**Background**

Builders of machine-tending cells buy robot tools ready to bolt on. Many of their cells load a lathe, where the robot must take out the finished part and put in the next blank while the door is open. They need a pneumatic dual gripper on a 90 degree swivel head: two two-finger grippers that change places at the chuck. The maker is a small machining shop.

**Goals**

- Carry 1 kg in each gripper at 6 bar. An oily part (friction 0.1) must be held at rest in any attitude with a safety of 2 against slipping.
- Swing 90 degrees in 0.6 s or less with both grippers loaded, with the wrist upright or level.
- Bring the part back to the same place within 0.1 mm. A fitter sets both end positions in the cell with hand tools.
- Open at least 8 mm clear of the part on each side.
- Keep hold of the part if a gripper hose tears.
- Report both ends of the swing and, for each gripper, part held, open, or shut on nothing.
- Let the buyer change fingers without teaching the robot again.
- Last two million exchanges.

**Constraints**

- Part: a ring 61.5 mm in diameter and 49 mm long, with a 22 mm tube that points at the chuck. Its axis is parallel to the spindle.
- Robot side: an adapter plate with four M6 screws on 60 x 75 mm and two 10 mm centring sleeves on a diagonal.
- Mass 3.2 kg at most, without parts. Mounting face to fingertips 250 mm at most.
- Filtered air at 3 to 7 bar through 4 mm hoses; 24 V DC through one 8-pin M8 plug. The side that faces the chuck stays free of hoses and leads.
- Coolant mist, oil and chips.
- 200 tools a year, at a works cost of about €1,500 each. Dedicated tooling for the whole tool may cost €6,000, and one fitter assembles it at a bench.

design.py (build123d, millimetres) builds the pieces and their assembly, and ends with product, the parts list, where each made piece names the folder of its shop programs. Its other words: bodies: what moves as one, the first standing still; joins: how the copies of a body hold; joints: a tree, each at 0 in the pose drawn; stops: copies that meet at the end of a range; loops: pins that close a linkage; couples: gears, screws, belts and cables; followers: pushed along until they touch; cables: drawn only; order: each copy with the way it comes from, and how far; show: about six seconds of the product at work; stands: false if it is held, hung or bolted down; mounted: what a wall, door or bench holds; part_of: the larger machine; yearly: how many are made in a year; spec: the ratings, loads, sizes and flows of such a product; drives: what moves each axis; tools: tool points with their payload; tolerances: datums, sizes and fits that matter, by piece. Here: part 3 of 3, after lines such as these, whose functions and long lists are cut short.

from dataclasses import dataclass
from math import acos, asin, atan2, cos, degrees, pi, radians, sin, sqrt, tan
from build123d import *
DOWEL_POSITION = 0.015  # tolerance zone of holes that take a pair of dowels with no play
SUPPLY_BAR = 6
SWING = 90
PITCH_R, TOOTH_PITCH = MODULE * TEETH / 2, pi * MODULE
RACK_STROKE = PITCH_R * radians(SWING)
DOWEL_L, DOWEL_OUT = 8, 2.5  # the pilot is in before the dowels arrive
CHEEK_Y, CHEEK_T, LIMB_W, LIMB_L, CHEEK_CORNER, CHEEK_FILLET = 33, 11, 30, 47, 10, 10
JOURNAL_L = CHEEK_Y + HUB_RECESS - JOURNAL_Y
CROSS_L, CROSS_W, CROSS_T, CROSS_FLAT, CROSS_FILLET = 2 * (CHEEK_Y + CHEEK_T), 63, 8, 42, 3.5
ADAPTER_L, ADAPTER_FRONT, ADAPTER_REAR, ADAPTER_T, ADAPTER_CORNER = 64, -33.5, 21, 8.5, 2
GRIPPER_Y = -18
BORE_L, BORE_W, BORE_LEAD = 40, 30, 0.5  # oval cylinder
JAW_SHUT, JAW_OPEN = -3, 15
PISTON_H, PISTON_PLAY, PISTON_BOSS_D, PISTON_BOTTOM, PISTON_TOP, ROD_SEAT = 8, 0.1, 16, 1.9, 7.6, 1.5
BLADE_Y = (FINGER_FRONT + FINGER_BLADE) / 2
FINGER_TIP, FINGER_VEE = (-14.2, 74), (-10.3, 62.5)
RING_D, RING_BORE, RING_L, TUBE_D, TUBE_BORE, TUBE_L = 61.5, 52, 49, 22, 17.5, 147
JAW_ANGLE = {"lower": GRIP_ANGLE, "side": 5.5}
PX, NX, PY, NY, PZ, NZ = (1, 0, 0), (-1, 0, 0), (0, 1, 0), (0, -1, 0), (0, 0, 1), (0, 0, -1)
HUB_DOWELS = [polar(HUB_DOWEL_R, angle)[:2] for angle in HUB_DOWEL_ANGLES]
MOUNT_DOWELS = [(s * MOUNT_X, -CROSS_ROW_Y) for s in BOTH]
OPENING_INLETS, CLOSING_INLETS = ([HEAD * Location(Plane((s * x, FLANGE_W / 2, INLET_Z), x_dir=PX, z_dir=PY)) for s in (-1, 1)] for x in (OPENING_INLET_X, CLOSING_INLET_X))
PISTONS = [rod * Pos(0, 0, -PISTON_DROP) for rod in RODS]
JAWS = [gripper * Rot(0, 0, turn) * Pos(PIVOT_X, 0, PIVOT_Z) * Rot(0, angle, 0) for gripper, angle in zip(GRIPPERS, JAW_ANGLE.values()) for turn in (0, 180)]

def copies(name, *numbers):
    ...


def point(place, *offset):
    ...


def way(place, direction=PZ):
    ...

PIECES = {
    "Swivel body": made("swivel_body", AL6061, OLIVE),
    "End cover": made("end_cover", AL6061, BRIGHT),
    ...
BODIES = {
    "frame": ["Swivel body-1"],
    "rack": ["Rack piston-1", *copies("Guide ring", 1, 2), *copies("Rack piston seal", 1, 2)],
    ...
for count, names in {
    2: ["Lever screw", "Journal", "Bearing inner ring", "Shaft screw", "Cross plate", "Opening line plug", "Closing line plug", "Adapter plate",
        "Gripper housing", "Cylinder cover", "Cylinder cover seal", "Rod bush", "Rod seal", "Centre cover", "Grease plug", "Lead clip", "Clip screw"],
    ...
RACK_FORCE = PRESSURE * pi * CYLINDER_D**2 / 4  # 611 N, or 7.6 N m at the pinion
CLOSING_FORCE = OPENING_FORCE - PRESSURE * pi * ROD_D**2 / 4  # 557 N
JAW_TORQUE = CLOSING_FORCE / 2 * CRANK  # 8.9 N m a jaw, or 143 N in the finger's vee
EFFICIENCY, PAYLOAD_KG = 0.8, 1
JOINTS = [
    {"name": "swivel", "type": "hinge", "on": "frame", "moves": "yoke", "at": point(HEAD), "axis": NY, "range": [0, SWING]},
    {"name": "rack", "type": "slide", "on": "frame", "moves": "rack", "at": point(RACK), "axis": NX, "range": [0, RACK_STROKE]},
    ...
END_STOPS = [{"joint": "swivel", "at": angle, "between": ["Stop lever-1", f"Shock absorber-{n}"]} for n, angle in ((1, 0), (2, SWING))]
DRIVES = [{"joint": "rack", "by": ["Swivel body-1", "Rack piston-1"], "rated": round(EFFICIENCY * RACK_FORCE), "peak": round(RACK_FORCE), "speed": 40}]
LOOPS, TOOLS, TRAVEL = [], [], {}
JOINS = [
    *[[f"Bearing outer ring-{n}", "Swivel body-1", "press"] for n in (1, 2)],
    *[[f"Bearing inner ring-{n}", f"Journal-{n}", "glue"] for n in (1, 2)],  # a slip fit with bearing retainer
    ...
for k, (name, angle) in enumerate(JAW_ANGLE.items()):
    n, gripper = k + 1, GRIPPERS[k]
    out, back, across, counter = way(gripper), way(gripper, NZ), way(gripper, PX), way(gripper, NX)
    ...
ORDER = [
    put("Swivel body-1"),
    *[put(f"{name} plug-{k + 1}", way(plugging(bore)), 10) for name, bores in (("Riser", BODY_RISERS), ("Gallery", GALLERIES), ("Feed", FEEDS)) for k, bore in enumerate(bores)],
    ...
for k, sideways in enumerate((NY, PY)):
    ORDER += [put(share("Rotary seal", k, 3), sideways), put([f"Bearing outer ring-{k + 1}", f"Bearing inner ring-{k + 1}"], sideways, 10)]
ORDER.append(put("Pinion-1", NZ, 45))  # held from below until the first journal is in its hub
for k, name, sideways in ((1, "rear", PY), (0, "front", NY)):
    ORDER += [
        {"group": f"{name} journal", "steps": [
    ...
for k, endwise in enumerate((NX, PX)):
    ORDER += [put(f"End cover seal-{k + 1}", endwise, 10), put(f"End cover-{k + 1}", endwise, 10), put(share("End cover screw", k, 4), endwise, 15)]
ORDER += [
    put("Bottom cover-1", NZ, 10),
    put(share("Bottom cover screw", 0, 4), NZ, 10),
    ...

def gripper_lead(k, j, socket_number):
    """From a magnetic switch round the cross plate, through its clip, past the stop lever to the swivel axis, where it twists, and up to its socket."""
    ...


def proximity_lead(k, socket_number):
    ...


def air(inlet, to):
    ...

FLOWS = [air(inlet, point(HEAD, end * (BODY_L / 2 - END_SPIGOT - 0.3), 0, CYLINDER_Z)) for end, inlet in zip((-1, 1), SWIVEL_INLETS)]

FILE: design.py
for opening, closing, place in zip(OPENING_INLETS, CLOSING_INLETS, PISTONS):
    FLOWS += [air(opening, point(place, BORE_W / 2, 0, 0)), air(closing, point(place, BORE_W / 2, 0, PISTON_H + 1))]

DOWEL_HOLES = {
    "Gripper housing": [(x, y - GRIPPER_Y, 3) for x, y in MOUNT_DOWELS],
    "Adapter plate": [(x, y, ADAPTER_T / 2) for x, y in MOUNT_DOWELS],
    "Cross plate": [(x, y, CROSS_T / 2) for x, y in MOUNT_DOWELS],
    "Journal": [(x, y, JOURNAL_L - DOWEL_OUT / 2) for x, y in HUB_DOWELS],
    "Rear cheek": [(x, y, CHEEK_T / 2) for x, y in HUB_DOWELS],
}

product = {
    "name": "Dual gripper on a 90 degree swivel head",
    "yearly": 200,
    "pieces": PIECES,
    "bodies": BODIES,
    "joins": JOINS,
    "joints": JOINTS,
    "stops": END_STOPS,
    "loops": LOOPS,
    "couples": [{"follows": "swivel", "drive": "rack", "ratio": SWING / RACK_STROKE, "between": ["Pinion-1", "Rack piston-1"]}],
    "followers": [{"joint": "left absorber", "between": ["Absorber plunger-1", "Stop lever-1"], "toward": 1},
                  {"joint": "right absorber", "between": ["Absorber plunger-2", "Stop lever-1"], "toward": -1}],
    "drives": DRIVES,
    "tools": TOOLS,
    "tolerances": {name: {"features": [{"at": spot, "size": "H7", "position": DOWEL_POSITION} for spot in spots]} for name, spots in DOWEL_HOLES.items()},
    # Air: dry and filtered, 3 to 7 bar, 6 with the full payload, through a soft-start valve and 4 mm hoses to six fittings at the rear.
    #   Check valves on the elbows in the rear wall: the ends of the rack piston, from a 5/3 valve that vents both hoses in its centre position.
    #   Each is piloted by a branch of the other one's hose, taken on the cell's side of the throttle. Exhaust throttles in these hoses, at the head,
    #   set the swing to 0.5 s. After a dump the cell first fills the end that holds the yoke on its stop, so that they work from the first stroke.
    #   Left pair in the flange: the lower gripper; right pair: the side gripper; each from a bistable 5/2 valve. The outer fitting opens.
    #   The inner one closes, through a check valve that a branch of the opening hose pilots, so that a torn hose doesn't drop the part.
    #   The cell's stop circuit cuts all coils: the swivel's valve falls to its centre and vents both hoses, so that their check valves shut, and the grippers stay as they are.
    # Rail: 24 V DC from the cell's input module, fused there at 1 A; 0.1 A on the distributor's M8 plug (24 V, 0 V, six signals).
    #   Sockets 2 and 5: the proximity switches, which face the stop lever head-on and are screwed in or out to come on 1 degree before 0 and 90.
    #   Sockets 1 and 3: the side gripper; 4 and 6: the lower one. The first switch alone says "part held", the second "open", neither "shut on nothing".
    #   Each lead has three cores of 0.14 mm2 and goes to one PNP input.
    "cables": [gripper_lead(1, 0, 0), proximity_lead(0, 1), gripper_lead(1, 1, 2), gripper_lead(0, 0, 3), proximity_lead(1, 4), gripper_lead(0, 1, 5)],
    "order": ORDER,
    "show": [
        {"move": {"side piston": TRAVEL["side"][1]}, "seconds": 0.6},
        {"move": {"rack": RACK_STROKE}, "seconds": 1.2},
        {"move": {"side piston": TRAVEL["side"][0]}, "seconds": 0.6},
        {"move": {"rack": 0}, "seconds": 1.2},
        {"move": {"lower piston": TRAVEL["lower"][1]}, "seconds": 0.6},
        {"move": {"workpiece": RING_L}, "seconds": 0.7},
        {"move": {"workpiece": 0}, "seconds": 0.7},
        {"move": {"lower piston": 0, "side piston": 0}, "seconds": 0.6},
    ],
    "stands": False,  # it works in a guarded cell: yoke and jaws can pinch
    "mounted": ["Swivel body-1"],
    "part_of": "machine-tending robot",
    "spec": {
        "grams": 2900,
        "volts": 24,
        "mates": [["Swivel body-1", "M6"], ["Swivel body-1", "M5"]],
        "flows": FLOWS,
        "loads": [
            *[{"in": name, "bar": SUPPLY_BAR} for name in ["Swivel body-1", *copies("Gripper housing", 1, 2)]],
            {"on": "Left finger-1", "newtons": round(JAW_TORQUE / FINGER_VEE[1]), "way": way(JAWS[0], PX), "at": point(JAWS[0], FINGER_VEE[0], BLADE_Y, FINGER_VEE[1])},
        ],
        "work": [
            {"drive": "rack", "by": "fluid", "out": "swivel", "travel": SWING, "newtons": round(EFFICIENCY * RACK_FORCE * PITCH_R, -2), "rated": round(RACK_FORCE)},
            *[{"drive": f"{name} piston", "by": "fluid", "out": f"{name} left jaw", "travel": JAW_OPEN - JAW_SHUT, "newtons": round(EFFICIENCY * JAW_TORQUE), "rated": round(CLOSING_FORCE)}
              for name in JAW_ANGLE],
        ],
    },
}
